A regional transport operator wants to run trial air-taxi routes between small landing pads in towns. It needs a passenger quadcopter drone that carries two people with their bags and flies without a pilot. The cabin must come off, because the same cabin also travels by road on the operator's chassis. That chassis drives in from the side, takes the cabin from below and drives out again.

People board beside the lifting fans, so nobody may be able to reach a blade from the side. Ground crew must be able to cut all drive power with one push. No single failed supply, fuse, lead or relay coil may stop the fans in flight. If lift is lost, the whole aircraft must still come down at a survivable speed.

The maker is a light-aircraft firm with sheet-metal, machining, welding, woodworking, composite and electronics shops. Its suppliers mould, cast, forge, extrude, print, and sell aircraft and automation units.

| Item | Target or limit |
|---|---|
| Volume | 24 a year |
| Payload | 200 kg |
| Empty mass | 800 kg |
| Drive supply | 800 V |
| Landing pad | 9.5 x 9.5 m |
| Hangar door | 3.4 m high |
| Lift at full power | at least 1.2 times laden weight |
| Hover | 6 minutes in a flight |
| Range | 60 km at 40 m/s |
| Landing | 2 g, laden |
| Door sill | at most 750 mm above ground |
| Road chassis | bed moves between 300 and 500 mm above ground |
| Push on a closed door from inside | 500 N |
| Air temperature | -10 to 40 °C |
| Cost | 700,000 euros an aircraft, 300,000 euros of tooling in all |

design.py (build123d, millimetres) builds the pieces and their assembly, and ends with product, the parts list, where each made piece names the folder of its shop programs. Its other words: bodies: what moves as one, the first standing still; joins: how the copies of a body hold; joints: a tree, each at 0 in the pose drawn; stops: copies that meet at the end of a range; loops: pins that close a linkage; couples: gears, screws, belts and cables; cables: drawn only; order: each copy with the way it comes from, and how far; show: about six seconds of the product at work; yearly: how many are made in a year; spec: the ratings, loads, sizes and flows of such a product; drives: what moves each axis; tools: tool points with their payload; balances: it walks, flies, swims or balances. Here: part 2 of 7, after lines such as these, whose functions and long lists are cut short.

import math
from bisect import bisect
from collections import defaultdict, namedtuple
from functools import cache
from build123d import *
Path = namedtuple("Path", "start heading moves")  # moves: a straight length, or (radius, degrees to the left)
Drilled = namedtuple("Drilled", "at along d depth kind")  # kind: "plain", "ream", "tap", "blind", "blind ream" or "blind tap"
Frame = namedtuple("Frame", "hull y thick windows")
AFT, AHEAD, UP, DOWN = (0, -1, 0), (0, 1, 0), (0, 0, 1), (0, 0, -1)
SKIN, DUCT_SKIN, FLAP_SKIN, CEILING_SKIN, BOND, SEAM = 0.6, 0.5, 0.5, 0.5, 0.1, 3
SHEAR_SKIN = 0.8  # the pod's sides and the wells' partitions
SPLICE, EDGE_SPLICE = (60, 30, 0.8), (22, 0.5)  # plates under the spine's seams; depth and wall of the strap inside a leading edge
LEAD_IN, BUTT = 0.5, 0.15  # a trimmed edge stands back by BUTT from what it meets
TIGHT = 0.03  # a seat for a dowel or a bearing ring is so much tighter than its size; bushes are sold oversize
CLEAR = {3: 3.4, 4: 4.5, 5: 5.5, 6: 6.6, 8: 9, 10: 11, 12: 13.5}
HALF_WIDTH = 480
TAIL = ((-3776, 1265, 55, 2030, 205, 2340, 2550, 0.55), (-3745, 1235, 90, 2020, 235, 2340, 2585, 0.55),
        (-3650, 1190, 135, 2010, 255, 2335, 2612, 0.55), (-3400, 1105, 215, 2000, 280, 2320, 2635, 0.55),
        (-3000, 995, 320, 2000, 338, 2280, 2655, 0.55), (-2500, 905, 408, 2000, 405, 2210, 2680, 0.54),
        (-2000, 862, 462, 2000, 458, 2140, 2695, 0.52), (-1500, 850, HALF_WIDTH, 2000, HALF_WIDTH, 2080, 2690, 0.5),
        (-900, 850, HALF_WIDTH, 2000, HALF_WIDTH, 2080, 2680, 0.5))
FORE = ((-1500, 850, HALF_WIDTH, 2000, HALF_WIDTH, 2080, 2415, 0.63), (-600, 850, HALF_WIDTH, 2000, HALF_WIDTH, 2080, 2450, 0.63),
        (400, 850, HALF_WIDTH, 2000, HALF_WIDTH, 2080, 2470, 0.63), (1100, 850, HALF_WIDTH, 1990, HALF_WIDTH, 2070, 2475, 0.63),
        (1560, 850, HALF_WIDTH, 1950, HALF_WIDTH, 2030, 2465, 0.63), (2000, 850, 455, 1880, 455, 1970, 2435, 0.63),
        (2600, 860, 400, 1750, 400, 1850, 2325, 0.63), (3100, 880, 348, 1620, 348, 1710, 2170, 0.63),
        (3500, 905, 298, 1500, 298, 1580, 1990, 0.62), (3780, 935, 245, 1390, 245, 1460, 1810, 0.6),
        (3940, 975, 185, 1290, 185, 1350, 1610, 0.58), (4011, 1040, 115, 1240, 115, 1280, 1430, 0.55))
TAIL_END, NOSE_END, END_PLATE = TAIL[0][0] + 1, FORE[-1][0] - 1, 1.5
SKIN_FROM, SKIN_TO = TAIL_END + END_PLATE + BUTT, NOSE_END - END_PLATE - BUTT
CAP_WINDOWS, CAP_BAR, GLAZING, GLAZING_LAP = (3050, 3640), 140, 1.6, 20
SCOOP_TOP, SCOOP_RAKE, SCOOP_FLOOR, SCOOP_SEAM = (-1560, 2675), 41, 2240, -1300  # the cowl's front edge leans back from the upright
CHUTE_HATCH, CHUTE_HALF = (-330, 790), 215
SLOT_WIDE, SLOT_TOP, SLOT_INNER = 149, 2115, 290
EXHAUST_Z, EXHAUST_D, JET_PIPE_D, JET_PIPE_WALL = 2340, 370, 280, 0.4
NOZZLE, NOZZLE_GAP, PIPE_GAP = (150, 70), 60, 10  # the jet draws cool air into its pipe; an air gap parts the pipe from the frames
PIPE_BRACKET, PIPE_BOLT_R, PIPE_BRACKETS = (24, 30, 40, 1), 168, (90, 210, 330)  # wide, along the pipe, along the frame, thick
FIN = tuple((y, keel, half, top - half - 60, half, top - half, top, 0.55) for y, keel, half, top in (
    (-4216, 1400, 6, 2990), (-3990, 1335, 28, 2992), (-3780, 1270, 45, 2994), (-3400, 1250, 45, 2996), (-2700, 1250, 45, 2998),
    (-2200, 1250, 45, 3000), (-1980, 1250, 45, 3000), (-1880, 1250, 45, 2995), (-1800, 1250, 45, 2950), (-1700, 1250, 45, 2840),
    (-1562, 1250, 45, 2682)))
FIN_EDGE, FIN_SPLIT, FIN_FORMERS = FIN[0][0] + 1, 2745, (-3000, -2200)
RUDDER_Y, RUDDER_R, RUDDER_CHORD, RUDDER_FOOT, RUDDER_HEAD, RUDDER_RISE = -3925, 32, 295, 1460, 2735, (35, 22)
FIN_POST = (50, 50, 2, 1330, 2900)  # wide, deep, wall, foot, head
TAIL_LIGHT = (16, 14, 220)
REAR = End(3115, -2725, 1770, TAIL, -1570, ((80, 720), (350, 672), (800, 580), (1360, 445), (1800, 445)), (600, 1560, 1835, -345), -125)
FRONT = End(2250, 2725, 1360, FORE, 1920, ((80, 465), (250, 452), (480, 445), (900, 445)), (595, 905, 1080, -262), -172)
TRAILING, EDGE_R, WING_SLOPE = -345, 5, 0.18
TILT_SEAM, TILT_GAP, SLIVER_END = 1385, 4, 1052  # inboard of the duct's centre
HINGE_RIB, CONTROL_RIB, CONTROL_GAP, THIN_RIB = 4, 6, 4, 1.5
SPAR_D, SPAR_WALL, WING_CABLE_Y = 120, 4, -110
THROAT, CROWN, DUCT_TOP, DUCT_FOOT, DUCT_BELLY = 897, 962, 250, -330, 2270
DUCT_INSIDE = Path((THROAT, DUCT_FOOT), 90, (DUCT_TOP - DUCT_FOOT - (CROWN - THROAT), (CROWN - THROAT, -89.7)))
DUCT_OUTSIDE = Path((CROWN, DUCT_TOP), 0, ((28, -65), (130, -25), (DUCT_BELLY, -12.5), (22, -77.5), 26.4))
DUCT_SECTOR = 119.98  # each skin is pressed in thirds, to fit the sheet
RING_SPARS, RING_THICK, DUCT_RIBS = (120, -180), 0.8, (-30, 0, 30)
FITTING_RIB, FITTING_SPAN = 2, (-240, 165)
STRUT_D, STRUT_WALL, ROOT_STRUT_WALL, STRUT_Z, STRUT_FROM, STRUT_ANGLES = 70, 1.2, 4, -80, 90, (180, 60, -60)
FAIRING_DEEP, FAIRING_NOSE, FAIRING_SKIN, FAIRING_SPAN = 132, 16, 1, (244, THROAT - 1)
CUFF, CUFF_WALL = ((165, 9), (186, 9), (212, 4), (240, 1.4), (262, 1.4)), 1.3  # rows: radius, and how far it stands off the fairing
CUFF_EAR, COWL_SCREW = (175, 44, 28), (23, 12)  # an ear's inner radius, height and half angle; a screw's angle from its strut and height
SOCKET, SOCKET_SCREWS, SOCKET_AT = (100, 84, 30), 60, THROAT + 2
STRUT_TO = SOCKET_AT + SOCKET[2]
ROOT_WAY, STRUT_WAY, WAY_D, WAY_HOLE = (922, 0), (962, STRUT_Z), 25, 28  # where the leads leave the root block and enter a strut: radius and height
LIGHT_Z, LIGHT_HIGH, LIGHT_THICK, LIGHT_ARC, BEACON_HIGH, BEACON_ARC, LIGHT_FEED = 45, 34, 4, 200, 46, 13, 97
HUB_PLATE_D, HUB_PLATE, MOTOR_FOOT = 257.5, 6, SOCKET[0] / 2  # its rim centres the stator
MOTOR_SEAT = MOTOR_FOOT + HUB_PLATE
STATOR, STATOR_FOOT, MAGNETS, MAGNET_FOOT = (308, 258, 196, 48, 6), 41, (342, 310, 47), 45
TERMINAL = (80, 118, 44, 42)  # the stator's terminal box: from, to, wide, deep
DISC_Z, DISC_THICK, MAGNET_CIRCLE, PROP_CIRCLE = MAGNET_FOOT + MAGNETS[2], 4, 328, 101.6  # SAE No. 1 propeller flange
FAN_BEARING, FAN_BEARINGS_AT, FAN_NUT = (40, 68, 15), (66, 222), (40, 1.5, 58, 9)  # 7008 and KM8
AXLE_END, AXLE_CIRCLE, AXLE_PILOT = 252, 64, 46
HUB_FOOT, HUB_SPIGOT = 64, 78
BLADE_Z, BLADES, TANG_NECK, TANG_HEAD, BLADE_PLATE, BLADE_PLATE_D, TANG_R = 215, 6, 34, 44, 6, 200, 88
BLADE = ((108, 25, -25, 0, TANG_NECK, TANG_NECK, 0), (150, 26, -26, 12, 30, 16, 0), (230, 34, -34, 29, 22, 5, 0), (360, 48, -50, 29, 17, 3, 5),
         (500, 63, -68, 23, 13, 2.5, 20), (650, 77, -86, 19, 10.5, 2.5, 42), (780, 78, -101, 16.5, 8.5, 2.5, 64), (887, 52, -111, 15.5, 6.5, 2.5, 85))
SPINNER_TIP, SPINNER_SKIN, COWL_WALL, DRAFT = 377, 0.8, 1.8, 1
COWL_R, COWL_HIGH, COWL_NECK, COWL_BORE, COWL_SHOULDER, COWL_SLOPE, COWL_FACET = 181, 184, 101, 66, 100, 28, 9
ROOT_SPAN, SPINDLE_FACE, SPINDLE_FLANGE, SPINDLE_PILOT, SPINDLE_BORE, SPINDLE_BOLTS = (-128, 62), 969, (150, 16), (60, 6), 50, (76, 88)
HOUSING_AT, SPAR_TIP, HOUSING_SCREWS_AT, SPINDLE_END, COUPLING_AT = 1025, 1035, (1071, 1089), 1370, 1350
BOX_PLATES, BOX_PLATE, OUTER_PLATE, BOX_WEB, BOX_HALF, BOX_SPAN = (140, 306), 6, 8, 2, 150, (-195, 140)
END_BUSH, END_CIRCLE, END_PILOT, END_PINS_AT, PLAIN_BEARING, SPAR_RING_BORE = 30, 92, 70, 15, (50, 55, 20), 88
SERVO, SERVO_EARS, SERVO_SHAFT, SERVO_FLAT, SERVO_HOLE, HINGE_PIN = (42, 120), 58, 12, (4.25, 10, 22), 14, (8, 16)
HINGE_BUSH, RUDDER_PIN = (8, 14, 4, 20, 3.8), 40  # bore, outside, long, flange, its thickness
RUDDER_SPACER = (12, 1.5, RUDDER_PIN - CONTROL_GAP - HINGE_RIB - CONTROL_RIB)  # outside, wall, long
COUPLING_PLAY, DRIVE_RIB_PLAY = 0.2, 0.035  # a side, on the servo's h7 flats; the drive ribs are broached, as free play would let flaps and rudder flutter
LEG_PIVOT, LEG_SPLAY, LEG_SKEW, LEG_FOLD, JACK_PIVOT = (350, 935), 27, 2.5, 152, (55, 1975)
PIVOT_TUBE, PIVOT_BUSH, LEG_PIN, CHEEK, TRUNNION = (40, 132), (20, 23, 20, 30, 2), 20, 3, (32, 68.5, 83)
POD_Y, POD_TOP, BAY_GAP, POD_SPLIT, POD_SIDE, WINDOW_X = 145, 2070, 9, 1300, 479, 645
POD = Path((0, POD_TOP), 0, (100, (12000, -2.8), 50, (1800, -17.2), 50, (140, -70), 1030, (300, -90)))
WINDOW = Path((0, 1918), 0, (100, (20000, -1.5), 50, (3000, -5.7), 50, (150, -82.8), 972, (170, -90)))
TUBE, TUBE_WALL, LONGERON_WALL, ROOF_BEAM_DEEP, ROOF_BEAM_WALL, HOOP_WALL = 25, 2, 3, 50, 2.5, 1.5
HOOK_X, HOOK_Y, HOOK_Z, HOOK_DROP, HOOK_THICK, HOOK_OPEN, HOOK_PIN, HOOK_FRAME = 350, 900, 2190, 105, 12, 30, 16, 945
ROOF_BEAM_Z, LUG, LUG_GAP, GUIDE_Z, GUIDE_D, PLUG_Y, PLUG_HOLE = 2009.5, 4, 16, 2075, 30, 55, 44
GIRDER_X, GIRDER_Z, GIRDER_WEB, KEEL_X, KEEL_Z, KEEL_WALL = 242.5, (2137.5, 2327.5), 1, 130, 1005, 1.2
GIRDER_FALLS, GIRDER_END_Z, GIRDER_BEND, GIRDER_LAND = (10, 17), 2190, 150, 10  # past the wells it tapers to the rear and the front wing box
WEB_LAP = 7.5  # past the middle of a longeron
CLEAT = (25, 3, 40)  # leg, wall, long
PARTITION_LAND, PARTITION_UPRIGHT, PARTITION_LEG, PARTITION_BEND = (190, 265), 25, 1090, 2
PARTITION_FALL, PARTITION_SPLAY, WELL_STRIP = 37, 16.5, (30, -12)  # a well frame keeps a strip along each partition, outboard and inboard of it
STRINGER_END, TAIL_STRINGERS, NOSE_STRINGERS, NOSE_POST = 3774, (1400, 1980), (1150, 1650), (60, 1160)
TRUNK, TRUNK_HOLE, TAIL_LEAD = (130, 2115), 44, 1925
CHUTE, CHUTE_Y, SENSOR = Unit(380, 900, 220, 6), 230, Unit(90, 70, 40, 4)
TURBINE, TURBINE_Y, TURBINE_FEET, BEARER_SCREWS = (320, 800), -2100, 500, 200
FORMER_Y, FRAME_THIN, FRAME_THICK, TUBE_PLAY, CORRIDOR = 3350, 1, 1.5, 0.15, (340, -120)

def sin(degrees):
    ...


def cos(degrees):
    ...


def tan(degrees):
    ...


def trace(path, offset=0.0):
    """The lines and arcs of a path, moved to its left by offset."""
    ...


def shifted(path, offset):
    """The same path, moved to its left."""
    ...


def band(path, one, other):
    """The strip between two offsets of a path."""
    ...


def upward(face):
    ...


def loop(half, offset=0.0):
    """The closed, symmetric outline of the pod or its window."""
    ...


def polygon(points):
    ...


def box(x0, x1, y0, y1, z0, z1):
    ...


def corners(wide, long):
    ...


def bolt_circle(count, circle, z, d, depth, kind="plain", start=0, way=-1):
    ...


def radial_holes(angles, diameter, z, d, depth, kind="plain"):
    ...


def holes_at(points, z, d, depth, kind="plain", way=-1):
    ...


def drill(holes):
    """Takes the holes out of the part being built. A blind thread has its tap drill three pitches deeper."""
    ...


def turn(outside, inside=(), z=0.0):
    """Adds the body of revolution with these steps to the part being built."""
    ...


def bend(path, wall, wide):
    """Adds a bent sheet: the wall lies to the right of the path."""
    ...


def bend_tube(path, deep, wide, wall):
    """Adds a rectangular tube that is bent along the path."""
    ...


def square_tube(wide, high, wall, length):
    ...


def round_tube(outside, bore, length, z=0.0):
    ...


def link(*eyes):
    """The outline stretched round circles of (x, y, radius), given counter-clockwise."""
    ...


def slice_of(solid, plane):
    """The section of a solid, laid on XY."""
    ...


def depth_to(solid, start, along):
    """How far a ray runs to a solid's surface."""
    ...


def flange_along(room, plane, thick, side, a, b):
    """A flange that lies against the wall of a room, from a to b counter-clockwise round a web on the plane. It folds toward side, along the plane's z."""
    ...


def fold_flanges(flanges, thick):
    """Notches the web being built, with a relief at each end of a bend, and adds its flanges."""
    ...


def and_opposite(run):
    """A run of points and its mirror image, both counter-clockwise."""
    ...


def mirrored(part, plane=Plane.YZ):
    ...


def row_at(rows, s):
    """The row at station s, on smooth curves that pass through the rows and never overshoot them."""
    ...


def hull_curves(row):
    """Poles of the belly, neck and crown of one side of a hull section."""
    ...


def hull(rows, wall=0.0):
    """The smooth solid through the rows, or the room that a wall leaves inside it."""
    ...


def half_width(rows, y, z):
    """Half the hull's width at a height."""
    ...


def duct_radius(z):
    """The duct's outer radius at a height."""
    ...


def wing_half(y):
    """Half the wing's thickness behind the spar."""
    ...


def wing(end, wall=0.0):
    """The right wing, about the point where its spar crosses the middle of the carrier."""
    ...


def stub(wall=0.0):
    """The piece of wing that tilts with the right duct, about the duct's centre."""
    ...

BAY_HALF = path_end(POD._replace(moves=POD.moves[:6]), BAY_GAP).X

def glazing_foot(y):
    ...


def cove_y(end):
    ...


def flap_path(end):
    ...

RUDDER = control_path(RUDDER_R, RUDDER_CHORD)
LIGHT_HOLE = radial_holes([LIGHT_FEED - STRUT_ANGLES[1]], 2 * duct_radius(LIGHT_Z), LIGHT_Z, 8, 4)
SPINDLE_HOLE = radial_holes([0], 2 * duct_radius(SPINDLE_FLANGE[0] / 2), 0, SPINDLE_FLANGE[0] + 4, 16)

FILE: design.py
STRUT_HOLE = radial_holes([0], 2 * (THROAT + DUCT_SKIN), STRUT_Z, STRUT_D + 1, 4)


def duct_panel(path, holes):
    """A third of a duct's skin, with its middle on x, where a strut stands."""
    with BuildPart() as part:
        revolve(Plane.XZ.rotated((0, 0, -DUCT_SECTOR / 2)) * band(path, 0, -DUCT_SKIN), Axis.Z, DUCT_SECTOR)
        drill(holes)
    return part.part


def make_duct_outer_skin():
    return duct_panel(DUCT_OUTSIDE, LIGHT_HOLE)


def make_duct_root_skin():
    return duct_panel(DUCT_OUTSIDE, SPINDLE_HOLE)


def make_duct_inner_skin():
    return duct_panel(DUCT_INSIDE, STRUT_HOLE)


def duct_light(z0, z1, arc):
    with BuildPart() as part:
        with BuildSketch(Plane.XZ.rotated((0, 0, -arc / 2))):
            add(band(DUCT_OUTSIDE, BOND / 2, LIGHT_THICK))
            with Locations((1000, (z0 + z1) / 2)):
                Rectangle(100, z1 - z0, mode=Mode.INTERSECT)
        revolve(axis=Axis.Z, revolution_arc=arc)
    return part.part


def make_light_strip():
    return duct_light(LIGHT_Z - LIGHT_HIGH / 2, LIGHT_Z + LIGHT_HIGH / 2, LIGHT_ARC)


def make_position_light():
    return duct_light(LIGHT_Z - LIGHT_HIGH / 2 - BEACON_HIGH, LIGHT_Z - LIGHT_HIGH / 2, BEACON_ARC)


# ======================================== Pod skins ========================================
# The sides carry the cabin to the roof beams. Each has a lip that is bonded on the hoop, flush with roof, end wall and belly, and a flange under the jamb
POD_SEAM, BEVEL_FROM, BEVEL_BEND, BEVEL_FLANGE = POD_SIDE - 12, POD_SIDE + 2, 2.5, 14
POD_SKIN_WIDE = 2 * (POD_SEAM - BUTT)


@cache
def bevel(wall):
    """The pod's bevelled side as a full body, or the room in it; both run past the lip's edge."""
    outline, setback = lambda x, half, inset: (Plane.YZ.offset(x) * loop(half, -inset)).outer_wire(), wall * tan(22.5)
    body = Solid.make_loft([outline(POD_SIDE - TUBE, POD, wall), outline(BEVEL_FROM - setback, POD, wall), outline(WINDOW_X - BOND - wall, WINDOW, setback)], ruled=True)
    return body.fillet(BEVEL_BEND + SHEAR_SKIN - wall, body.edges().filter_by(lambda edge: (edge @ 0).X > POD_SEAM and abs((edge @ 1 - edge @ 0).X) < BOND))


def pod_side(z0, z1):  # in quarters, to fit the sheet
    with BuildPart() as part:
        add(box(POD_SEAM + BUTT, WINDOW_X, BUTT, 1500, z0, z1))
        extrude(Plane.YZ * loop(WINDOW, -BEVEL_FLANGE), WINDOW_X + 1, mode=Mode.SUBTRACT)
        add(bevel(0), mode=Mode.INTERSECT)
        add(bevel(SHEAR_SKIN), mode=Mode.SUBTRACT)
    return part.part


def make_pod_side_upper_a():
    return pod_side(POD_SPLIT + BUTT, 2200)


def make_pod_side_upper_b():
    return mirrored(make_pod_side_upper_a(), Plane.XZ)


def make_pod_side_lower_a():
    return pod_side(300, POD_SPLIT - BUTT)


def make_pod_side_lower_b():
    return mirrored(make_pod_side_lower_a(), Plane.XZ)


# ======================================== Airframe ========================================
WELL_HALF = SLOT_WIDE / 2 + FRAME_THIN / 2
BAY_WALL = BAY_HALF + SKIN + FRAME_THIN / 2
BOX_Y = FRONT.y - BOX_HALF
WELL_GRIP = SLOT_WIDE + 2 * (FRAME_THIN + CHEEK)
CHEEK_Y = (WELL_GRIP - CHEEK) / 2
RAIL_Y = (BOX_Y - FRAME_THICK / 2 - FRONT.well - WELL_GRIP / 2) / 2
TRAY_Y = BOX_Y - FRAME_THICK / 2 - RAIL_Y
WELL_RIM = 130  # the coolers breathe through the well frames, outboard of the partitions
# Windows: foot, head, and the rim left beside them
FRAMES = {
    "Tail end plate": Frame(TAIL, TAIL_END + END_PLATE / 2, END_PLATE, ()),
    "Tail former": Frame(TAIL, -FORMER_Y, FRAME_THIN, ((1170, 1350, 55), (1450, 1945, 55), (2030, 2130, 70))),
    "Rear box aft frame": Frame(TAIL, REAR.y - BOX_HALF, FRAME_THICK, ((1070, 1350, 60), (1440, 1540, 60), (2020, 2100, 60))),
    "Rear box fore frame": Frame(TAIL, REAR.y + BOX_HALF, FRAME_THICK, ((1130, 1400, 55), (1480, 1545, 55), (2000, 2100, 55))),
    "Rear tray frame": Frame(TAIL, -TRAY_Y + RAIL_Y + FRAME_THIN / 2, FRAME_THIN, ((1130, 1400, 55), (1480, 1670, 55), (1745, 1920, 55), (1990, 2075, 55))),
    "Rear well aft frame": Frame(TAIL, REAR.well - WELL_HALF, FRAME_THIN, ((1060, 1920, WELL_RIM),)),
    "Rear well fore frame": Frame(TAIL, REAR.well + WELL_HALF, FRAME_THIN, ((1060, 1920, WELL_RIM),)),
    "Rear bay wall": Frame(FORE, POD_Y - BAY_WALL, FRAME_THIN, ()),
    "Rear hook frame": Frame(FORE, POD_Y - HOOK_FRAME, FRAME_THICK, ()),
    "Rear chute frame": Frame(FORE, CHUTE_HATCH[0], FRAME_THIN, ()),
    "Front chute frame": Frame(FORE, CHUTE_HATCH[1], FRAME_THIN, ()),
    "Front hook frame": Frame(FORE, POD_Y + HOOK_FRAME, FRAME_THICK, ()),
    "Front bay wall": Frame(FORE, POD_Y + BAY_WALL, FRAME_THIN, ()),
    "Front well aft frame": Frame(FORE, FRONT.well - WELL_HALF, FRAME_THIN, ((1060, 1920, WELL_RIM),)),
    "Front well fore frame": Frame(FORE, FRONT.well + WELL_HALF, FRAME_THIN, ((1080, 1260, WELL_RIM), (1340, 1510, WELL_RIM), (1590, 1740, WELL_RIM), (1815, 1920, WELL_RIM))),
    "Front box aft frame": Frame(FORE, FRONT.y - BOX_HALF, FRAME_THICK, ((1070, 1135, 55), (1590, 1740, 55), (1820, 2080, 55))),
    "Front box fore frame": Frame(FORE, FRONT.y + BOX_HALF, FRAME_THICK, ((1040, 1115, 60), (1520, 1610, 60), (1700, 2100, 60))),
    "Nose former": Frame(FORE, FORMER_Y, FRAME_THIN, ((1200, 1600, 55), (1700, 1880, 55))),
    "Nose tip former": Frame(FORE, STRINGER_END + FRAME_THIN / 2, FRAME_THIN, ((1000, 1110, 55), (1200, 1600, 45))),
    "Nose plate": Frame(FORE, NOSE_END - END_PLATE / 2, END_PLATE, ()),
}
SPINE_FRAMES = ("Rear hook frame", "Rear chute frame", "Front chute frame", "Front hook frame")
PIPE_FRAMES = ("Rear box aft frame", "Tail former")  # their aft faces carry the jet pipe's brackets
SENSORS = {"Radar altimeter": 945, "Satellite antenna": 1945}  # their heights on the nose former
NOSE_CAMERA, STOP_BUTTON = (1300, 50), (1150, 22.3)


def face_y(name, way):
    return FRAMES[name].y + way * FRAMES[name].thick / 2


def span(first, last):
    """From the front face of one frame to the back face of another."""
    return face_y(first, 1), face_y(last, -1)


LOWER_CAP = span("Rear box aft frame", "Front box aft frame")
GIRDER, WELLS = span("Rear box fore frame", "Front box aft frame"), span("Rear well aft frame", "Front well fore frame")
MIDDLE_WEB = POD_Y - BAY_WALL - 50, POD_Y + BAY_WALL + 50
KEELS = {REAR: span("Rear box aft frame", "Rear bay wall"), FRONT: span("Front bay wall", "Front box fore frame")}
STRINGER = span("Front box fore frame", "Nose tip former")
TAIL_STRINGER, NOSE_TIP = span("Tail end plate", "Rear box aft frame"), span("Nose tip former", "Nose plate")


def ceiling_z(y):
    """The top of the bay's ceiling."""
    edge = next(e for e in trace(POD, BAY_GAP + SKIN) if (e @ 1).X >= abs(y - POD_Y))
    return edge.intersect(Axis((abs(y - POD_Y), 0, 0), (0, 1, 0))).vertices()[0].Y


def both(points):
    return [(hand * x, z) for x, z in points for hand in (1, -1)]


def trunnion_holes(thick, rise=0.0):
    """For the sleeves of the leg and jack pins."""
    pins = [(x, LEG_PIVOT[1] + (z - LEG_PIVOT[1]) / cos(LEG_SKEW) + rise) for x, z in (LEG_PIVOT, JACK_PIVOT)]
    return holes_at(both(pins), thick, TRUNNION[0] + 0.3, thick)


def frame_pins(name):
    y = FRAMES[name].y
    return trunnion_holes(FRAME_THIN, (abs(y) - abs((FRONT if y > 0 else REAR).well)) * tan(LEG_SKEW)) if " well " in name else []


def cable_holes(name):
    """The bushed holes along the spine, and beside each wing box."""
    y = FRAMES[name].y
    return both([TRUNK] * (abs(y) < TRAY_Y) + [(CORRIDOR[0], end.z + CORRIDOR[1]) for end in (REAR, FRONT) if y == math.copysign(BOX_Y, end.y)])


def lead_window(spar_z):
    """Takes the way for the motor leads out of the sketch being built."""
    with BuildSketch() as window:
        with Locations((0, spar_z + 18)):
            RectangleRounded(240, 106, 30)
    add(window.sketch, mode=Mode.SUBTRACT)


def partition_path():
    """From under a lower longeron over the folded foot to the middle, down behind the jack's pin, and out to the leg's; x outboard, y up."""
    turns, (inner, outer) = (PARTITION_FALL, 90 - PARTITION_FALL, PARTITION_SPLAY), PARTITION_LAND
    first, second = (PARTITION_BEND * tan(angle / 2) for angle in turns[:2])
    straights = (inner - SHEAR_SKIN) / cos(PARTITION_FALL) - first - second, PARTITION_UPRIGHT, PARTITION_LEG
    moves = [move for angle, straight in zip(turns, straights) for move in ((PARTITION_BEND, angle), straight)]
    return Path((outer, GIRDER_Z[0] - TUBE / 2 - SHEAR_SKIN), 180, (outer - inner - first, *moves))


PARTITION = partition_path()


def well_window(window):
    """What the strips along the two partitions leave of a well frame's window."""
    strip = band(Path(tuple(trace(PARTITION)[-1] @ 0)[:2], PARTITION_SPLAY - 90, (PARTITION_LEG,)), *WELL_STRIP)
    with BuildSketch() as openings:
        add(window)
        add([strip, upward(strip.mirror(Plane.YZ))], mode=Mode.SUBTRACT)
        fillet(openings.vertices(Select.LAST), 6)
    return openings.sketch


FLANGED_AFT = ("Rear box fore frame", "Rear well aft frame", "Rear bay wall", "Front well aft frame", "Front box fore frame", "Nose former", "Nose tip former")
FRAME_HEADS = {"Rear tray frame": GIRDER_Z[0] + TUBE / 2, "Rear well fore frame": SCOOP_TOP[1] - 90}  # under the turbine, and inside the scoop


@cache
def frame_flanges(name):
    """One up each flank, unless the trays pass there."""
    rows, y, thick, _ = FRAMES[name]
    if name.endswith("plate") or name in (*SPINE_FRAMES, "Front well fore frame"):
        return []
    belly, neck, _ = hull_curves(row_at(rows, y))
    room, plane = hull(rows, SKIN + BOND), Plane.XZ.offset(-face_y(name, 1))
    return [flange_along(room, plane, thick, 1 if name in FLANGED_AFT else -1, *map(Vector, ends)) for ends in and_opposite([(p.X, p.Z) for p in (belly[-1], neck[0])])]


def frame(name):
    """A cross frame: x across, y up, its thickness along z."""
    rows, y, thick, windows = FRAMES[name]
    inside, passes = hull(rows, SKIN + BOND), lambda run: run[0] < y < run[1]
    outline = min((slice_of(inside, Plane.XZ.offset(-y - way * thick / 2)) for way in (1, -1)), key=lambda face: face.area)
    if name.endswith("plate"):  # it caps the skins' edges
        outline = slice_of(hull(rows), Plane.XZ.offset(-SKIN_FROM if y < 0 else -SKIN_TO))
    tube = TUBE + 2 * TUBE_PLAY
    with BuildSketch() as web:
        add(outline)
        if name in SPINE_FRAMES:
            Rectangle(1200, max(ceiling_z(y + way * thick / 2) for way in (1, -1)) + BOND / 2, align=(Align.CENTER, Align.MIN), mode=Mode.SUBTRACT)
        if name in FRAME_HEADS:
            Rectangle(1200, FRAME_HEADS[name], align=(Align.CENTER, Align.MIN), mode=Mode.INTERSECT)
        if name == "Nose former":  # it steps in under the glazing
            Rectangle(1200, glazing_foot(y) - 2, align=(Align.CENTER, Align.MIN), mode=Mode.INTERSECT)
            add(slice_of(hull(rows, SKIN + GLAZING + 2 * BOND), Plane.XZ.offset(-face_y(name, 1))))
        for foot, top, rim in windows:
            low, high = (half_width(rows, y, z) - rim for z in (foot, top))
            window = polygon([(-low, foot), (low, foot), (high, top), (-high, top)])
            window = window.fillet_2d(min(40, (top - foot) / 3), window.vertices())
            add(well_window(window) if " well " in name else window, mode=Mode.SUBTRACT)
        if name == "Rear well fore frame":
            with Locations((0, 2505)), GridLocations(50, 0, 7, 1):  # the intake's grille
                SlotOverall(130, 38, rotation=90, mode=Mode.SUBTRACT)
        if passes(GIRDER):
            with Locations(*both([(GIRDER_X + GIRDER_WEB / 2, sum(GIRDER_Z) / 2)])):
                Rectangle(tube + GIRDER_WEB, tube + GIRDER_Z[1] - GIRDER_Z[0], mode=Mode.SUBTRACT)
        if passes(WELLS):
            with Locations((0, 2270)):
                SlotOverall(360, 150, mode=Mode.SUBTRACT)
        squares = [(0, z) for z in TAIL_STRINGERS if passes(TAIL_STRINGER)] + [(0, z) for z in NOSE_STRINGERS if passes(STRINGER)]
        squares += both([(KEEL_X, KEEL_Z)]) * any(map(passes, KEELS.values()))
        squares += both([(GIRDER_X, GIRDER_Z[0])]) * (passes(LOWER_CAP) and not passes(GIRDER))
        for at in squares:
            with Locations(at):
                Rectangle(tube, tube, mode=Mode.SUBTRACT)
        rounds = [(*at, TRUNK_HOLE) for at in cable_holes(name)]
        rounds += [(0, EXHAUST_Z, EXHAUST_D if name == "Tail end plate" else JET_PIPE_D + 2 * PIPE_GAP)] * (y < -TRAY_Y)
        rounds += [(PIPE_BOLT_R * cos(a), EXHAUST_Z + PIPE_BOLT_R * sin(a), CLEAR[5]) for a in PIPE_BRACKETS if name in PIPE_FRAMES]
        rounds += [(0, EXHAUST_Z + 30, 340)] * (name == "Rear well aft frame")  # the turbine's air
        rounds += [(0, TAIL_LEAD, 20)] * (name in ("Rear box aft frame", "Rear box fore frame", "Tail end plate"))
        rounds += [(0, z, d) for z, d in (NOSE_CAMERA, STOP_BUTTON) if name == "Nose plate"]
        if name == "Nose former":
            rounds += [(x, z + dz, CLEAR[SENSOR.screw]) for z in SENSORS.values() for x, dz in unit_screws(SENSOR)]
        if abs(y) == BOX_Y:
            lead_window(REAR.z if y < 0 else FRONT.z)
        for x, z, d in rounds:
            with Locations((x, z)):
                Circle(d / 2, mode=Mode.SUBTRACT)
    with BuildPart() as part:
        extrude(web.sketch, thick)
        fold_flanges(frame_flanges(name), thick)
        drill(frame_pins(name))
    return part.part


def make_tail_end_plate():
    return frame("Tail end plate")


def make_tail_former():
    return frame("Tail former")


def make_rear_box_aft_frame():
    return frame("Rear box aft frame")


def make_rear_box_fore_frame():
    return frame("Rear box fore frame")


def make_rear_tray_frame():
    return frame("Rear tray frame")


def make_rear_well_aft_frame():
    return frame("Rear well aft frame")


def make_rear_well_fore_frame():
    return frame("Rear well fore frame")


def make_rear_bay_wall():
    return frame("Rear bay wall")


def make_rear_hook_frame():
    return frame("Rear hook frame")


def make_rear_chute_frame():
    return frame("Rear chute frame")


def make_front_chute_frame():
    return frame("Front chute frame")

def make_front_hook_frame():
    return frame("Front hook frame")


def make_front_bay_wall():
    return frame("Front bay wall")


def make_front_well_aft_frame():
    return frame("Front well aft frame")


def make_front_well_fore_frame():
    return frame("Front well fore frame")


def make_front_box_aft_frame():
    return frame("Front box aft frame")


def make_front_box_fore_frame():
    return frame("Front box fore frame")


def make_nose_former():
    return frame("Nose former")


def make_nose_tip_former():
    return frame("Nose tip former")


def make_nose_plate():
    return frame("Nose plate")


def frame_tube(length, holes=(), wall=TUBE_WALL, deep=TUBE):
    with BuildPart() as part:
        square_tube(TUBE, deep, wall, length)
        drill(holes)
    return part.part


def long(run):
    return run[1] - run[0]


def make_lower_longeron():
    return frame_tube(long(LOWER_CAP), wall=LONGERON_WALL)


def upper_path():
    """Level over the bay and the wells, and down to a wing box at each end; x forward, y up."""
    drop, halves = GIRDER_Z[1] - GIRDER_END_Z, []
    for fall, run in zip(GIRDER_FALLS, (WELLS[0] - GIRDER[0], GIRDER[1] - WELLS[1])):
        setback = GIRDER_BEND * tan(fall / 2)
        halves.append((run - GIRDER_LAND - drop / tan(fall) - 2 * setback, (GIRDER_BEND, fall), drop / sin(fall) - 2 * setback, (GIRDER_BEND, -fall)))
    return Path((GIRDER[0], GIRDER_END_Z), 0, (*halves[0], long(WELLS) + 2 * GIRDER_LAND, *halves[1][::-1]))


UPPER_LONGERON = upper_path()


def make_upper_longeron():
    with BuildPart() as part:
        bend_tube(UPPER_LONGERON, TUBE, TUBE, LONGERON_WALL)
    return part.part


def make_tail_keel():
    return frame_tube(long(KEELS[REAR]), wall=KEEL_WALL)


def make_nose_keel():
    return frame_tube(long(KEELS[FRONT]), wall=KEEL_WALL)


def make_tail_stringer():
    return frame_tube(long(TAIL_STRINGER))


def make_nose_stringer():
    return frame_tube(long(STRINGER))


def make_nose_post():
    return frame_tube(long(NOSE_TIP))


def wall_screw_holes(z, wall, deep=TUBE):
    """An M8 screw clamps a tube's upper wall alone: its head and the key pass through the lower one."""
    return [Drilled((0, deep / 2, z), (0, -1, 0), CLEAR[8], wall, "plain"), Drilled((0, -deep / 2, z), (0, 1, 0), 14, wall, "plain")]


BEARER = 2 * GIRDER_X + TUBE - 2
BEARER_HOLES = [hole for way in (1, -1) for hole in wall_screw_holes(BEARER / 2 + way * BEARER_SCREWS / 2, TUBE_WALL)]


def make_bearer():
    return frame_tube(BEARER, BEARER_HOLES)


def make_girder_web():
    """x runs from the middle of the pod."""
    with BuildPart() as part:
        with BuildSketch():
            Rectangle(long(MIDDLE_WEB), long(GIRDER_Z) + 2 * WEB_LAP)
            with Locations(*both([(x, 0) for x in (110, 310, 560)])):
                Circle(52, mode=Mode.SUBTRACT)
            with Locations(*both([(HOOK_Y, HOOK_Z - sum(GIRDER_Z) / 2)])):
                RectangleRounded(60, 90, 15, mode=Mode.SUBTRACT)
        extrude(amount=GIRDER_WEB)
    return part.part


def end_web(run):
    """It carries the girder on through a well to the wing box; x forward, y up. The sheet is too short for one web, so it is butt-welded to the middle one."""
    head, foot = trace(UPPER_LONGERON, WEB_LAP), GIRDER_Z[0] - WEB_LAP
    with BuildPart() as part:
        with BuildSketch():
            add(upward(Face(Wire([*head, *Wire.make_polygon([head[-1] @ 1, (GIRDER[1], foot), (GIRDER[0], foot), head[0] @ 0], close=False).edges()]))))
            with Locations((sum(run) / 2, GIRDER_Z[0])):
                Rectangle(long(run), 4 * long(GIRDER_Z), mode=Mode.INTERSECT)
        extrude(amount=GIRDER_WEB)
    return part.part


def make_rear_girder_web():
    return end_web((GIRDER[0], MIDDLE_WEB[0]))


def make_front_girder_web():
    return end_web((MIDDLE_WEB[1], GIRDER[1]))


def angle_bar(leg, wall, length, holes=()):
    with BuildPart() as part:
        extrude(polygon([(0, 0), (leg, 0), (leg, wall), (wall, wall), (wall, leg), (0, leg)]), length / 2, both=True)
        drill(holes)
    return part.part


def make_cleat():
    return angle_bar(*CLEAT)


def make_well_partition():
    """The shear web between a well's two frames: it ties the leg's pin to the jack's, and both to the lower longeron."""
    with BuildPart() as part:
        bend(PARTITION, SHEAR_SKIN, SLOT_WIDE)
    return part.part


CEILING = shifted(POD._replace(moves=(*POD.moves[:6], 30)), BAY_GAP + SKIN)
CEILING_WIDE = 2 * (HALF_WIDTH - SKIN - 1.2)


def roof_openings(lug_long, lug_wide, guide, plug, stations):
    """Takes the ways for lugs, guide cones and plug out of the pod's roof or the bay's ceiling."""
    with BuildSketch(Plane.XZ) as openings:
        for y in stations:
            with Locations((y, HOOK_X), (y, -HOOK_X)):
                RectangleRounded(lug_long, lug_wide, 1)
            with Locations((y, 0)):
                Circle(guide / 2)
        with Locations((PLUG_Y, 0)):
            Circle(plug / 2)
    extrude(openings.sketch, 2200, dir=(0, 1, 0), mode=Mode.SUBTRACT)


def make_bay_ceiling():
    with BuildPart() as part:
        bend(CEILING, CEILING_SKIN, CEILING_WIDE)
        roof_openings(64, 68, 50, PLUG_HOLE, [HOOK_Y])
    return part.part


FIN_POST_HOLE = [Drilled((0, FIN_POST[1] / 2, TAIL_LEAD - FIN_POST[3]), (0, -1, 0), 20, FIN_POST[2], "plain")]


def make_fin_post():
    with BuildPart() as part:
        square_tube(*FIN_POST[:3], FIN_POST[4] - FIN_POST[3])
        drill(FIN_POST_HOLE)
    return part.part


FIN_POST_Y = TAIL_END - FIN_POST[1] / 2


def servo_holes(thick):
    """A servo's shaft hole and the threads for its ears, about the hinge."""
    return holes_at([(0, 0)], thick, SERVO_HOLE, thick, "ream") + holes_at([(SERVO_EARS / 2, 0), (-SERVO_EARS / 2, 0)], thick, 4, thick, "tap")


SERVO_MOUNT, BUSH_SEAT = servo_holes(HINGE_RIB), servo_holes(HINGE_RIB)[:1]


def fin_rib(z, holes):
    """About the rudder's hinge, x forward."""
    with BuildPart() as part:
        with BuildSketch():
            add(slice_of(hull(FIN, SKIN + BOND), Plane((0, RUDDER_Y, z), x_dir=(0, 1, 0))))
            add(polygon([(-40, -60), (TAIL_END - RUDDER_Y - 10, -60), (TAIL_END - RUDDER_Y - 10, 60), (-40, 60)]), mode=Mode.INTERSECT)
            with Locations((FIN_POST_Y - RUDDER_Y, 0)):
                Rectangle(FIN_POST[1] + 2 * TUBE_PLAY, FIN_POST[0] + 2 * TUBE_PLAY, mode=Mode.SUBTRACT)
        extrude(amount=HINGE_RIB)
        drill(holes)
    return part.part


def make_fin_rib():
    return fin_rib(RUDDER_HEAD, SERVO_MOUNT)


def fin_former(y):
    plane = Plane.XZ.offset(-y)
    with BuildPart() as part:
        with BuildSketch():
            add(slice_of(hull(FIN, SKIN + BOND), plane))
            add(slice_of(hull(TAIL, -BUTT), plane), mode=Mode.SUBTRACT)
            with Locations((0, 2850)):
                SlotOverall(190, 44, rotation=90, mode=Mode.SUBTRACT)
        extrude(amount=FRAME_THIN)
    return part.part


def make_fin_former_rear():
    return fin_former(FIN_FORMERS[0])


def make_fin_former_front():
    return fin_former(FIN_FORMERS[1])


def make_tail_light():
    with BuildPart() as part:
        with BuildSketch():
            RectangleRounded(*TAIL_LIGHT[:2], 2)
        extrude(amount=TAIL_LIGHT[2])
    return part.part


# ======================================== Wing structure, flaps and servo ========================================
def spar_length(end):
    return end.x - SPAR_TIP - BOX_PLATES[0] - BOX_PLATE


def spar_holes(end):
    return (radial_holes([0, 180], SPAR_D, END_PINS_AT, 8 - TIGHT, SPAR_WALL + 1, "ream")
            + [hole for at in HOUSING_SCREWS_AT for hole in radial_holes([270], SPAR_D, spar_length(end) - at + SPAR_TIP, CLEAR[6], SPAR_WALL + 1)])


def spar(end):
    with BuildPart() as part:
        round_tube(SPAR_D, SPAR_D - 2 * SPAR_WALL, spar_length(end))
        drill(spar_holes(end))
    return part.part


def make_rear_spar():
    return spar(REAR)


def make_front_spar():
    return spar(FRONT)


def root_rib_x(end):
    return end.flap[0] - CONTROL_GAP - HINGE_RIB


def tip_rib_x(end):
    return end.x - TILT_SEAM - 2 - THIN_RIB


REAR_MID_RIB = 1150


def wing_rib(end, x, thick, back, holes=()):
    """About the flap's hinge, x forward."""
    section = slice_of(wing(end, SKIN + BOND), Plane((x + thick, end.hinge, 0), x_dir=(0, 1, 0), z_dir=(1, 0, 0)))
    nose = section.bounding_box().max.X
    front = nose - EDGE_SPLICE[0] - 8
    with BuildPart() as part:
        with BuildSketch():
            add(section)
            add(polygon([(back - end.hinge, -200), (front, -200), (front, 200), (back - end.hinge, 200)]), mode=Mode.INTERSECT)
            with Locations((-end.hinge, 0)):
                Circle(SPAR_D / 2 + BOND, mode=Mode.SUBTRACT)
            with Locations(((nose - end.hinge) / 2 - 10, 0)):
                SlotOverall(nose + end.hinge - 190, 84, mode=Mode.SUBTRACT)
        extrude(amount=thick)
        drill(holes)
    return part.part


def make_rear_root_rib():
    return wing_rib(REAR, root_rib_x(REAR), HINGE_RIB, TRAILING + 40, SERVO_MOUNT)


def make_front_root_rib():
    return wing_rib(FRONT, root_rib_x(FRONT), HINGE_RIB, TRAILING + 40, SERVO_MOUNT)


def make_rear_mid_rib():
    return wing_rib(REAR, REAR_MID_RIB, THIN_RIB, cove_y(REAR) + THIN_RIB)


def make_rear_tip_rib():
    return wing_rib(REAR, tip_rib_x(REAR), THIN_RIB, -120)


def make_front_tip_rib():
    return wing_rib(FRONT, tip_rib_x(FRONT), THIN_RIB, cove_y(FRONT) + THIN_RIB)


STUB_RIB_X, STUB_WEB_Y = -TILT_SEAM + TILT_GAP + 2, 90


def make_stub_rib():
    section = slice_of(stub(SKIN + BOND), Plane.YZ.offset(STUB_RIB_X + THIN_RIB))
    with BuildPart() as part:
        with BuildSketch():
            add(section)
            Rectangle(section.bounding_box().max.X - EDGE_SPLICE[0] - 8, 400, align=(Align.MIN, Align.CENTER), mode=Mode.INTERSECT)
            Rectangle(SPAR_D + 16, 400, mode=Mode.SUBTRACT)
            with Locations((230, 0)):
                SlotOverall(230, 80, mode=Mode.SUBTRACT)
        extrude(amount=THIN_RIB)
    return part.part


SPLICE_WALLS = SKIN + BOND, SKIN + BOND + EDGE_SPLICE[1]


def edge_splice(outer, inner, x0, x1):
    """The strap that laps a wing's two skins inside its leading edge."""
    back = [(x, depth_to(outer, (x, 0, 0), AHEAD) - EDGE_SPLICE[0]) for x in (x0 + (x1 - x0) * k / 3 for k in range(4))]
    with BuildPart() as part:
        extrude(polygon([*back, (x1, 900), (x0, 900)]), 60, both=True)
        add(outer, mode=Mode.INTERSECT)
        add(inner, mode=Mode.SUBTRACT)
    return part.part


def wing_splice(end):
    return edge_splice(*(wing(end, wall) for wall in SPLICE_WALLS), root_rib_x(end), tip_rib_x(end))


def make_rear_edge_splice():
    return wing_splice(REAR)


def make_front_edge_splice():
    return wing_splice(FRONT)


def make_stub_edge_splice():
    return edge_splice(*map(stub, SPLICE_WALLS), STUB_RIB_X, -SPAR_TIP)


def make_stub_web():
    """Stands ahead of the spar, from the duct's wall to the stub's rib, and carries both skins."""
    wall = [Vector(-math.sqrt((duct_radius(z) + BOND) ** 2 - STUB_WEB_Y ** 2), z) for z in (-130, 0, 130)]
    inboard = Wire.make_polygon([wall[2], (STUB_RIB_X + THIN_RIB, 130), (STUB_RIB_X + THIN_RIB, -130), wall[0]], close=False)
    with BuildPart() as part:
        with BuildSketch():
            add(slice_of(stub(SKIN + BOND), Plane.XZ.offset(-STUB_WEB_Y - FRAME_THIN)))
            add(upward(Face(Wire([Edge.make_three_point_arc(*wall), *inboard.edges()]))), mode=Mode.INTERSECT)
            with Locations((-1190, 0)):
                SlotOverall(280, 80, mode=Mode.SUBTRACT)
        extrude(amount=FRAME_THIN)
    return part.part


def cove_high(end):
    return 2 * (wing_half(cove_y(end)) - (SKIN + BOND) * math.hypot(1, WING_SLOPE))


def cove_web(end):
    with BuildPart() as part:
        with BuildSketch():
            Rectangle(end.flap[1] - end.flap[0] + 2 * CONTROL_GAP + HINGE_RIB, cove_high(end), align=(Align.MIN, Align.CENTER))
        extrude(amount=THIN_RIB)
    return part.part


def make_rear_cove_web():
    return cove_web(REAR)


def make_front_cove_web():
    return cove_web(FRONT)


def hinge_lug(end):
    reach, half = cove_y(end) - end.hinge, cove_high(end) / 2 - 4
    with BuildPart() as part:
        with BuildSketch():
            add(polygon([(0, -14), (reach, -half), (reach, half), (0, 14)]))
            Circle(14)
        extrude(amount=HINGE_RIB)
        drill(BUSH_SEAT)
    return part.part


def make_rear_hinge_lug():
    return hinge_lug(REAR)


def make_front_hinge_lug():
    return hinge_lug(FRONT)


def flatted_hole(play):
    """The servo shaft's section, with play all round."""
    with BuildSketch(mode=Mode.PRIVATE) as shaft:
        Circle(SERVO_SHAFT / 2 + play)
        Rectangle(20, 2 * (SERVO_FLAT[0] + play), mode=Mode.INTERSECT)
    return shaft.sketch


PIN_SEAT = holes_at([(0, 0)], CONTROL_RIB, HINGE_PIN[0] - TIGHT, CONTROL_RIB, "ream")


def control_rib(path, driven):
    """An end rib of a flap or the rudder: the servo drives the one at a flap's root or the rudder's head, and the other carries the hinge pin."""
    upper, nose, lower = trace(path, -FLAP_SKIN - BOND)
    radius, tail = nose.radius, upper.length
    with BuildPart() as part:
        with BuildSketch():
            add(upward(Face(Wire([Edge.make_line(upper @ 0.25, upper @ 1), nose, Edge.make_line(lower @ 0, lower @ 0.75), Edge.make_line(lower @ 0.75, upper @ 0.25)]))))
            add(link((-0.3 * tail, 0, 0.7 * radius - 8), (-0.55 * tail, 0, 0.45 * radius - 8)), mode=Mode.SUBTRACT)
            if driven:
                add(flatted_hole(DRIVE_RIB_PLAY), mode=Mode.SUBTRACT)
        extrude(amount=CONTROL_RIB)
        drill([] if driven else PIN_SEAT)
    return part.part


def make_rear_flap_drive_rib():
    return control_rib(flap_path(REAR), True)


def make_rear_flap_pin_rib():
    return control_rib(flap_path(REAR), False)


def make_front_flap_drive_rib():
    return control_rib(flap_path(FRONT), True)


def make_front_flap_pin_rib():
    return control_rib(flap_path(FRONT), False)


def make_rudder_drive_rib():
    return control_rib(RUDDER, True)


def make_rudder_pin_rib():
    return control_rib(RUDDER, False)


def make_rudder_spacer():
    """It stands the rudder on the flange of its lower bush."""
    with BuildPart() as part:
        round_tube(RUDDER_SPACER[0], RUDDER_SPACER[0] - 2 * RUDDER_SPACER[1], RUDDER_SPACER[2])
    return part.part


SERVO_EAR_HOLES = holes_at([(SERVO_EARS / 2, 0), (-SERVO_EARS / 2, 0)], -4, CLEAR[4], 4, way=1)


def make_servo_case():
    with BuildPart() as part:
        round_tube(SERVO[0], 0, SERVO[1], -SERVO[1])
        with BuildSketch():
            SlotOverall(SERVO_EARS + 14, 20)
        extrude(amount=-4)
        drill(SERVO_EAR_HOLES + holes_at([(0, 0)], 0, SERVO_SHAFT + 0.1, 20))
    return part.part


def make_servo_shaft():
    flat, start, stop = SERVO_FLAT
    with BuildPart() as part:
        turn([(SERVO_SHAFT, stop + 19.9), (HINGE_PIN[0] - 0.05, 9)], z=-19.9)
        add([box(-10, 10, flat, 10, start, stop), box(-10, 10, -10, -flat, start, stop)], mode=Mode.SUBTRACT)
    return part.part


BUSH_OVERSIZE = 0.05


def flanged_bush(bore, outside, length, flange, thick):
    """The flange lies under z = 0."""
    with BuildPart() as part:
        round_tube(outside + BUSH_OVERSIZE, bore + 0.05, length)
        round_tube(flange, bore + 0.05, thick, -thick)
    return part.part


def make_hinge_bush():
    return flanged_bush(*HINGE_BUSH)


def make_cable_bush():
    return flanged_bush(TRUNK_HOLE - 5, TRUNK_HOLE - 0.25, 5, TRUNK_HOLE + 5, 1.5)


# ======================================== Duct structure ========================================
def duct_cavity(z0, z1):
    """The section between the duct's skins."""
    outer = trace(DUCT_OUTSIDE, -DUCT_SKIN - BOND)
    inner = THROAT + DUCT_SKIN + BOND
    section = Face(Wire([*outer[:4], *Wire.make_polygon([outer[3] @ 1, (inner, DUCT_FOOT + 1), (inner, DUCT_TOP - 1), outer[0] @ 0], close=False).edges()]))
    return upward(section.intersect(polygon([(800, z0), (1100, z0), (1100, z1), (800, z1)])).faces()[0])


RIB_Y = SOCKET[0] / 2
ROOT_LONG = SPINDLE_FACE - SOCKET_AT
# The screws through a fitting rib, as radius and height: a strut's socket takes two, the root block four
SOCKET_BOLTS = [(SOCKET_AT + SOCKET[2] / 2, STRUT_Z + way * SOCKET_SCREWS / 2) for way in (1, -1)]
ROOT_BOLTS = [*SOCKET_BOLTS, (SOCKET_BOLTS[0][0], ROOT_SPAN[1] - 17), (SPINDLE_FACE - SOCKET[2] / 2, SOCKET_BOLTS[1][1])]


def make_fitting_rib():
    setback = (RIB_Y + FITTING_RIB / 2) ** 2 / (2 * 950)  # the rib stands beside the radius
    with BuildPart() as part:
        with BuildSketch():
            add(Pos(-setback, 0) * duct_cavity(*FITTING_SPAN))
            with Locations((947, 85), (937, -165)):
                Circle(22, mode=Mode.SUBTRACT)
            with Locations((SPINDLE_FACE - 0.5, 0)):  # room for the spindle's flange
                RectangleRounded(60, 116, 3, align=(Align.MIN, Align.CENTER), mode=Mode.SUBTRACT)
            with Locations(ROOT_WAY, STRUT_WAY):
                Circle(WAY_HOLE / 2, mode=Mode.SUBTRACT)
        extrude(amount=FITTING_RIB)
        drill(holes_at(ROOT_BOLTS, FITTING_RIB, CLEAR[8], FITTING_RIB))
    return part.part


def make_lead_bush():
    return flanged_bush(WAY_D, WAY_HOLE - 0.25, FITTING_RIB - BOND, WAY_HOLE + 5, 1.5)


def make_duct_rib():
    with BuildPart() as part:
        with BuildSketch():
            add(duct_cavity(RING_SPARS[1] + RING_THICK, RING_SPARS[0]))
            with Locations((947, 62), (945, -30), (941, -122)):
                Circle(28, mode=Mode.SUBTRACT)
        extrude(amount=RING_THICK)
    return part.part


def ring_spar(z):
    """A third of a ring, between two strut fittings."""
    inner, outer = THROAT + DUCT_SKIN + BOND, duct_radius(z) - DUCT_SKIN - 1.2 * BOND
    with BuildPart() as part:
        with BuildSketch():
            Circle(outer)
            Circle(inner, mode=Mode.SUBTRACT)
            apex = (RIB_Y + FITTING_RIB + BOND / 2) / sin(60)
            add(polygon([(apex, 0), (apex + 1100, -1100 * tan(60)), (apex + 1100, 1100 * tan(60))]), mode=Mode.INTERSECT)
            with PolarLocations((inner + outer) / 2, 12, start_angle=-55 + 55 / 12, angular_range=110):
                SlotOverall(100, outer - inner - 46, rotation=90, mode=Mode.SUBTRACT)
        extrude(amount=RING_THICK)
    return part.part


def make_upper_ring_spar():
    return ring_spar(RING_SPARS[0])


def make_lower_ring_spar():
    return ring_spar(RING_SPARS[1])


def side_holes(places_, d, depth, kind, height=0):
    """In both sides of a block that stands between two fitting ribs, with its y = 0 at a height of the duct."""
    return [Drilled((hand * RIB_Y, z - height, r - SOCKET_AT), (-hand, 0, 0), d, depth, kind) for hand in (1, -1) for r, z in places_]


def bored_block(span_, length, bores, holes):
    """z runs outward along a strut; bores are (y, diameter)."""
    with BuildPart() as part:
        with BuildSketch():
            with Locations((0, sum(span_) / 2)):
                RectangleRounded(SOCKET[0], long(span_), 3)
            for y, d in bores:
                with Locations((0, y)):
                    Circle(d / 2, mode=Mode.SUBTRACT)
        extrude(amount=length)
        chamfer(part.edges().filter_by(GeomType.CIRCLE).filter_by(lambda e: e.radius > 20), LEAD_IN)
        drill(holes)
    return part.part


SOCKET_BORES, SOCKET_THREADS = [(0, STRUT_D + 0.1)], side_holes(SOCKET_BOLTS, 8, 16, "blind tap", STRUT_Z)
ROOT_BORES, ROOT_THREADS = [(STRUT_Z, STRUT_D + 0.1), (0, SPINDLE_PILOT[0])], side_holes(ROOT_BOLTS, 8, 16, "blind tap")
ROOT_HOLES = ROOT_THREADS + side_holes([ROOT_WAY], WAY_D, 24, "plain") + holes_at(corners(*SPINDLE_BOLTS), ROOT_LONG, 12, 27, "blind tap")


def make_strut_socket():
    return bored_block((-SOCKET[1] / 2, SOCKET[1] / 2), SOCKET[2], SOCKET_BORES, SOCKET_THREADS)


def make_root_block():
    """It takes the fan's thrust from the root strut straight into the spindle."""
    return bored_block(ROOT_SPAN, ROOT_LONG, ROOT_BORES, ROOT_HOLES)


STRUT_LONG, ROOT_STRUT_LONG = STRUT_TO - STRUT_FROM, SPINDLE_FACE - 1 - STRUT_FROM


def make_strut():
    with BuildPart() as part:
        round_tube(STRUT_D, STRUT_D - 2 * STRUT_WALL, STRUT_LONG)
    return part.part


def fairing_path():
    """Round a strut from the middle of its trailing edge; x is upright."""
    flank_, centre = STRUT_D / 2 + BOND + FAIRING_SKIN, FAIRING_DEEP / 2 - FAIRING_NOSE
    lean = math.degrees(math.asin((flank_ - FAIRING_NOSE) / centre))
    side = (centre * cos(lean), (flank_, -2 * lean), centre * cos(lean))
    return Path((-FAIRING_DEEP / 2, 0), 90, ((FAIRING_NOSE, lean - 90), *side, (FAIRING_NOSE, 2 * lean - 180), *side, (FAIRING_NOSE, lean - 90)))


FAIRING, FAIRING_LONG = fairing_path(), long(FAIRING_SPAN)


def make_strut_fairing():
    """An extruded sleeve."""
    with BuildPart() as part:
        extrude(Face(Wire(trace(FAIRING)), [Wire(trace(FAIRING, -FAIRING_SKIN))]), FAIRING_LONG, dir=UP)
    return part.part


def cuff_body(grow):
    """About the fan's axis, with its strut on x."""
    return Solid.make_loft([Plane((r, 0, 0), x_dir=UP, z_dir=(1, 0, 0)) * Wire(trace(FAIRING, off + grow)) for r, off in CUFF], ruled=True)


def cowl_screw(angle, side, d, depth):
    """Square to the drafted barrel; side is 1 above the struts' plane and -1 below."""
    out, z = Vector(cos(angle), sin(angle)), COWL_SCREW[1]
    return Drilled(tuple(out * (COWL_R - z * tan(DRAFT)) + (0, 0, side * z)), tuple(-out * cos(DRAFT) - (0, 0, side * sin(DRAFT))), d, depth, "plain")


CUFF_PILOTS = [cowl_screw(side * COWL_SCREW[0], side, 3.3, 20) for side in (1, -1)]


def make_strut_cuff():
    """It blends a strut into the nacelle, and both cowls are screwed to its ears."""
    inner, high, half = CUFF_EAR
    seat = [(COWL_R - COWL_WALL - BOND / 2 - abs(z) * tan(DRAFT), z) for z in (-high / 2, 0, high / 2)]
    with BuildPart() as part:
        add(cuff_body(0))
        Cylinder(inner, 2 * FAIRING_DEEP, mode=Mode.SUBTRACT)
        revolve(Plane.XZ.rotated((0, 0, -half)) * polygon([(inner - 1, -high / 2), *seat, (inner - 1, high / 2)]), Axis.Z, 2 * half)
        for hole in CUFF_PILOTS:
            add(Solid.make_cylinder(5, 14, Plane(Vector(hole.at) + Vector(hole.along) * 4, z_dir=hole.along)))
        add(cuff_body(-CUFF_WALL), mode=Mode.SUBTRACT)
        drill(CUFF_PILOTS)
    return part.part


def make_root_strut():
    with BuildPart() as part:
        round_tube(STRUT_D, STRUT_D - 2 * ROOT_STRUT_WALL, ROOT_STRUT_LONG)
    return part.part


# ======================================== Fan ========================================
MOTOR_BOLTS = [(r * cos(a) - t * sin(a), r * sin(a) + t * cos(a)) for a in STRUT_ANGLES
               for r, t in ((STRUT_FROM + SOCKET[2] / 2, way * SOCKET_SCREWS / 2) for way in (1, -1))]
BETWEEN_STRUTS, SPINNER_SCREW_ANGLES = (0, 120, 240), (30, 150, 270)
AXLE_SCREWS = bolt_circle(4, AXLE_CIRCLE, HUB_PLATE, CLEAR[6], HUB_PLATE, start=45)
AXLE_SEAT = holes_at([(0, 0)], HUB_PLATE, AXLE_PILOT + 0.3, HUB_PLATE)
RESOLVER_LEAD = (0, 55)


def make_hub_plate():
    with BuildPart() as part:
        with BuildSketch():
            Circle(HUB_PLATE_D / 2)
            with PolarLocations(96, 2, start_angle=120, angular_range=240):  # cooling air
                SlotOverall(80, 40, rotation=90, mode=Mode.SUBTRACT)
            with Locations((sum(TERMINAL[:2]) / 2, 0)):
                RectangleRounded(TERMINAL[1] - TERMINAL[0] + 3, TERMINAL[2] + 3, 3, mode=Mode.SUBTRACT)
            with Locations(RESOLVER_LEAD):
                Circle(6, mode=Mode.SUBTRACT)
        extrude(amount=HUB_PLATE)
        drill(AXLE_SEAT + AXLE_SCREWS + holes_at(MOTOR_BOLTS, HUB_PLATE, CLEAR[8], HUB_PLATE))
    return part.part


AXLE_SHOULDER, AXLE_RELIEF = FAN_BEARINGS_AT[0], FAN_BEARINGS_AT[1] + FAN_BEARING[2] - 1
AXLE_HALF = [(80, 12), (AXLE_PILOT, AXLE_SHOULDER - MOTOR_FOOT), (FAN_BEARING[0] + TIGHT / 3, AXLE_RELIEF - AXLE_SHOULDER), (37.6, 3.15), (FAN_NUT[0], AXLE_END - AXLE_RELIEF - 3.15)]
AXLE = [*AXLE_HALF[::-1], (42, 2 * MOTOR_FOOT - 24), *AXLE_HALF], [(30, 2 * AXLE_END)], -AXLE_END
AXLE_THREADS = [hole for way in (1, -1) for hole in bolt_circle(4, AXLE_CIRCLE, way * MOTOR_FOOT, 6, 12, "tap", 45, -way)]


def make_fan_axle():
    with BuildPart() as part:
        turn(*AXLE)
        drill(AXLE_THREADS)
    return part.part


STATOR_HOLES = holes_at(MOTOR_BOLTS, STATOR[4], CLEAR[8], STATOR[4])


def make_motor_stator():
    outside, bore, flange, high, foot = STATOR
    with BuildPart() as part:
        round_tube(outside, bore, high, STATOR_FOOT - MOTOR_SEAT)
        round_tube(bore, flange, foot)
        add(box(*TERMINAL[:2], -TERMINAL[2] / 2, TERMINAL[2] / 2, -TERMINAL[3], foot))
        drill(STATOR_HOLES)
    return part.part


MAGNET_THREADS = bolt_circle(6, MAGNET_CIRCLE, MAGNETS[2], 5, 10, "tap")


def make_motor_magnet_ring():
    with BuildPart() as part:
        round_tube(*MAGNETS)
        drill(MAGNET_THREADS)
    return part.part


DISC_RIM_HOLES = bolt_circle(6, MAGNET_CIRCLE, DISC_THICK, CLEAR[5], DISC_THICK)
DISC_HUB_HOLES = bolt_circle(6, PROP_CIRCLE, 0, CLEAR[6], DISC_THICK, way=1)


def make_rotor_disc():
    with BuildPart() as part:
        with BuildSketch():
            Circle(MAGNETS[0] / 2)
            Circle(HUB_SPIGOT / 2 + 0.1, mode=Mode.SUBTRACT)
            with PolarLocations(114, 6, start_angle=30):
                Circle(42, mode=Mode.SUBTRACT)
        extrude(amount=DISC_THICK)
        drill(DISC_RIM_HOLES + DISC_HUB_HOLES)
    return part.part


HUB_DISC, HUB_FLANGE, HUB_TOP = DISC_Z + DISC_THICK, BLADE_Z - TANG_HEAD / 2 - BLADE_PLATE, FAN_BEARINGS_AT[1] + FAN_BEARING[2] + 2
HUB = ([(HUB_SPIGOT, HUB_DISC - HUB_FOOT), (124, 12), (72, HUB_FLANGE - HUB_DISC - 30), (124, 18), (HUB_SPIGOT, HUB_TOP - HUB_FLANGE)],
       [(FAN_BEARING[1] - TIGHT, FAN_BEARING[2] + 2), (62, FAN_BEARINGS_AT[1] - FAN_BEARINGS_AT[0] - FAN_BEARING[2]), (FAN_BEARING[1] - TIGHT, FAN_BEARING[2] + 2)], HUB_FOOT)
HUB_THREADS = bolt_circle(6, PROP_CIRCLE, HUB_FLANGE, 10, 18, "tap", 30) + bolt_circle(6, PROP_CIRCLE, HUB_DISC, 6, 12, "tap", way=1)


def make_rotor_hub():
    with BuildPart() as part:
        turn(*HUB)
        drill(HUB_THREADS)
    return part.part


PLATE_RIM = (TANG_HEAD - TANG_NECK) / 2
BLADE_CLAMP = [(BLADE_PLATE_D, BLADE_PLATE + PLATE_RIM)], [(HUB_SPIGOT + 0.1, BLADE_PLATE), (2 * TANG_R, PLATE_RIM)], 0
BLADE_BOLT_HOLES = bolt_circle(BLADES, PROP_CIRCLE, 0, 10.2, BLADE_PLATE, start=30, way=1)
SPINNER_THREADS = radial_holes(SPINNER_SCREW_ANGLES, BLADE_PLATE_D, (BLADE_PLATE + PLATE_RIM) / 2, 3, 7, "blind tap")

def make_blade_plate():
    """Its rim hooks behind the heads of the blades' tangs."""
    with BuildPart() as part:
        turn(*BLADE_CLAMP)
        drill(BLADE_BOLT_HOLES + SPINNER_THREADS)
    return part.part


def blade_section(row):
    r, leading, trailing, pitch, thick, edge, rake = row
    shares, fullness = (0, 0.1, 0.3, 0.55, 0.8, 1), (0, 0.62, 1, 0.85, 0.45, 0)
    camber = 0.03 * (leading - trailing) * pitch / 35

    def surface(side):
        ys = [leading + (trailing - leading) * s for s in shares]
        return [Vector(r - rake * s, y, y * tan(pitch) + 4 * camber * s * (1 - s) + side * (edge + (thick - edge) * f) / 2) for y, s, f in zip(ys, shares, fullness)]

    upper, lower = surface(1), surface(-1)
    curve = lambda points: Edge.make_spline(points, parameters=[float(s) for s in shares])
    return Wire([curve(upper), Edge.make_line(upper[-1], lower[-1]), curve(lower).reversed(), Edge.make_line(lower[0], upper[0])])


def tang_plan():
    root, half, apex = BLADE[0][0], BLADE[0][1], 0.4
    side = lambda x: (x, (x - apex) * tan(180 / BLADES))
    upper = [side(HUB_SPIGOT / 2 + 1), side(84), (96, half), (root, half)]
    with BuildSketch() as plan:
        add(polygon(upper + [(x, -y) for x, y in upper[::-1]]))
        fillet(plan.vertices().filter_by_position(Axis.X, 95, 97), 10)
    return plan.sketch


BLADE_NOTCHES = bolt_circle(BLADES, PROP_CIRCLE, TANG_HEAD / 2, 10.4, TANG_HEAD, start=-30)[:2]
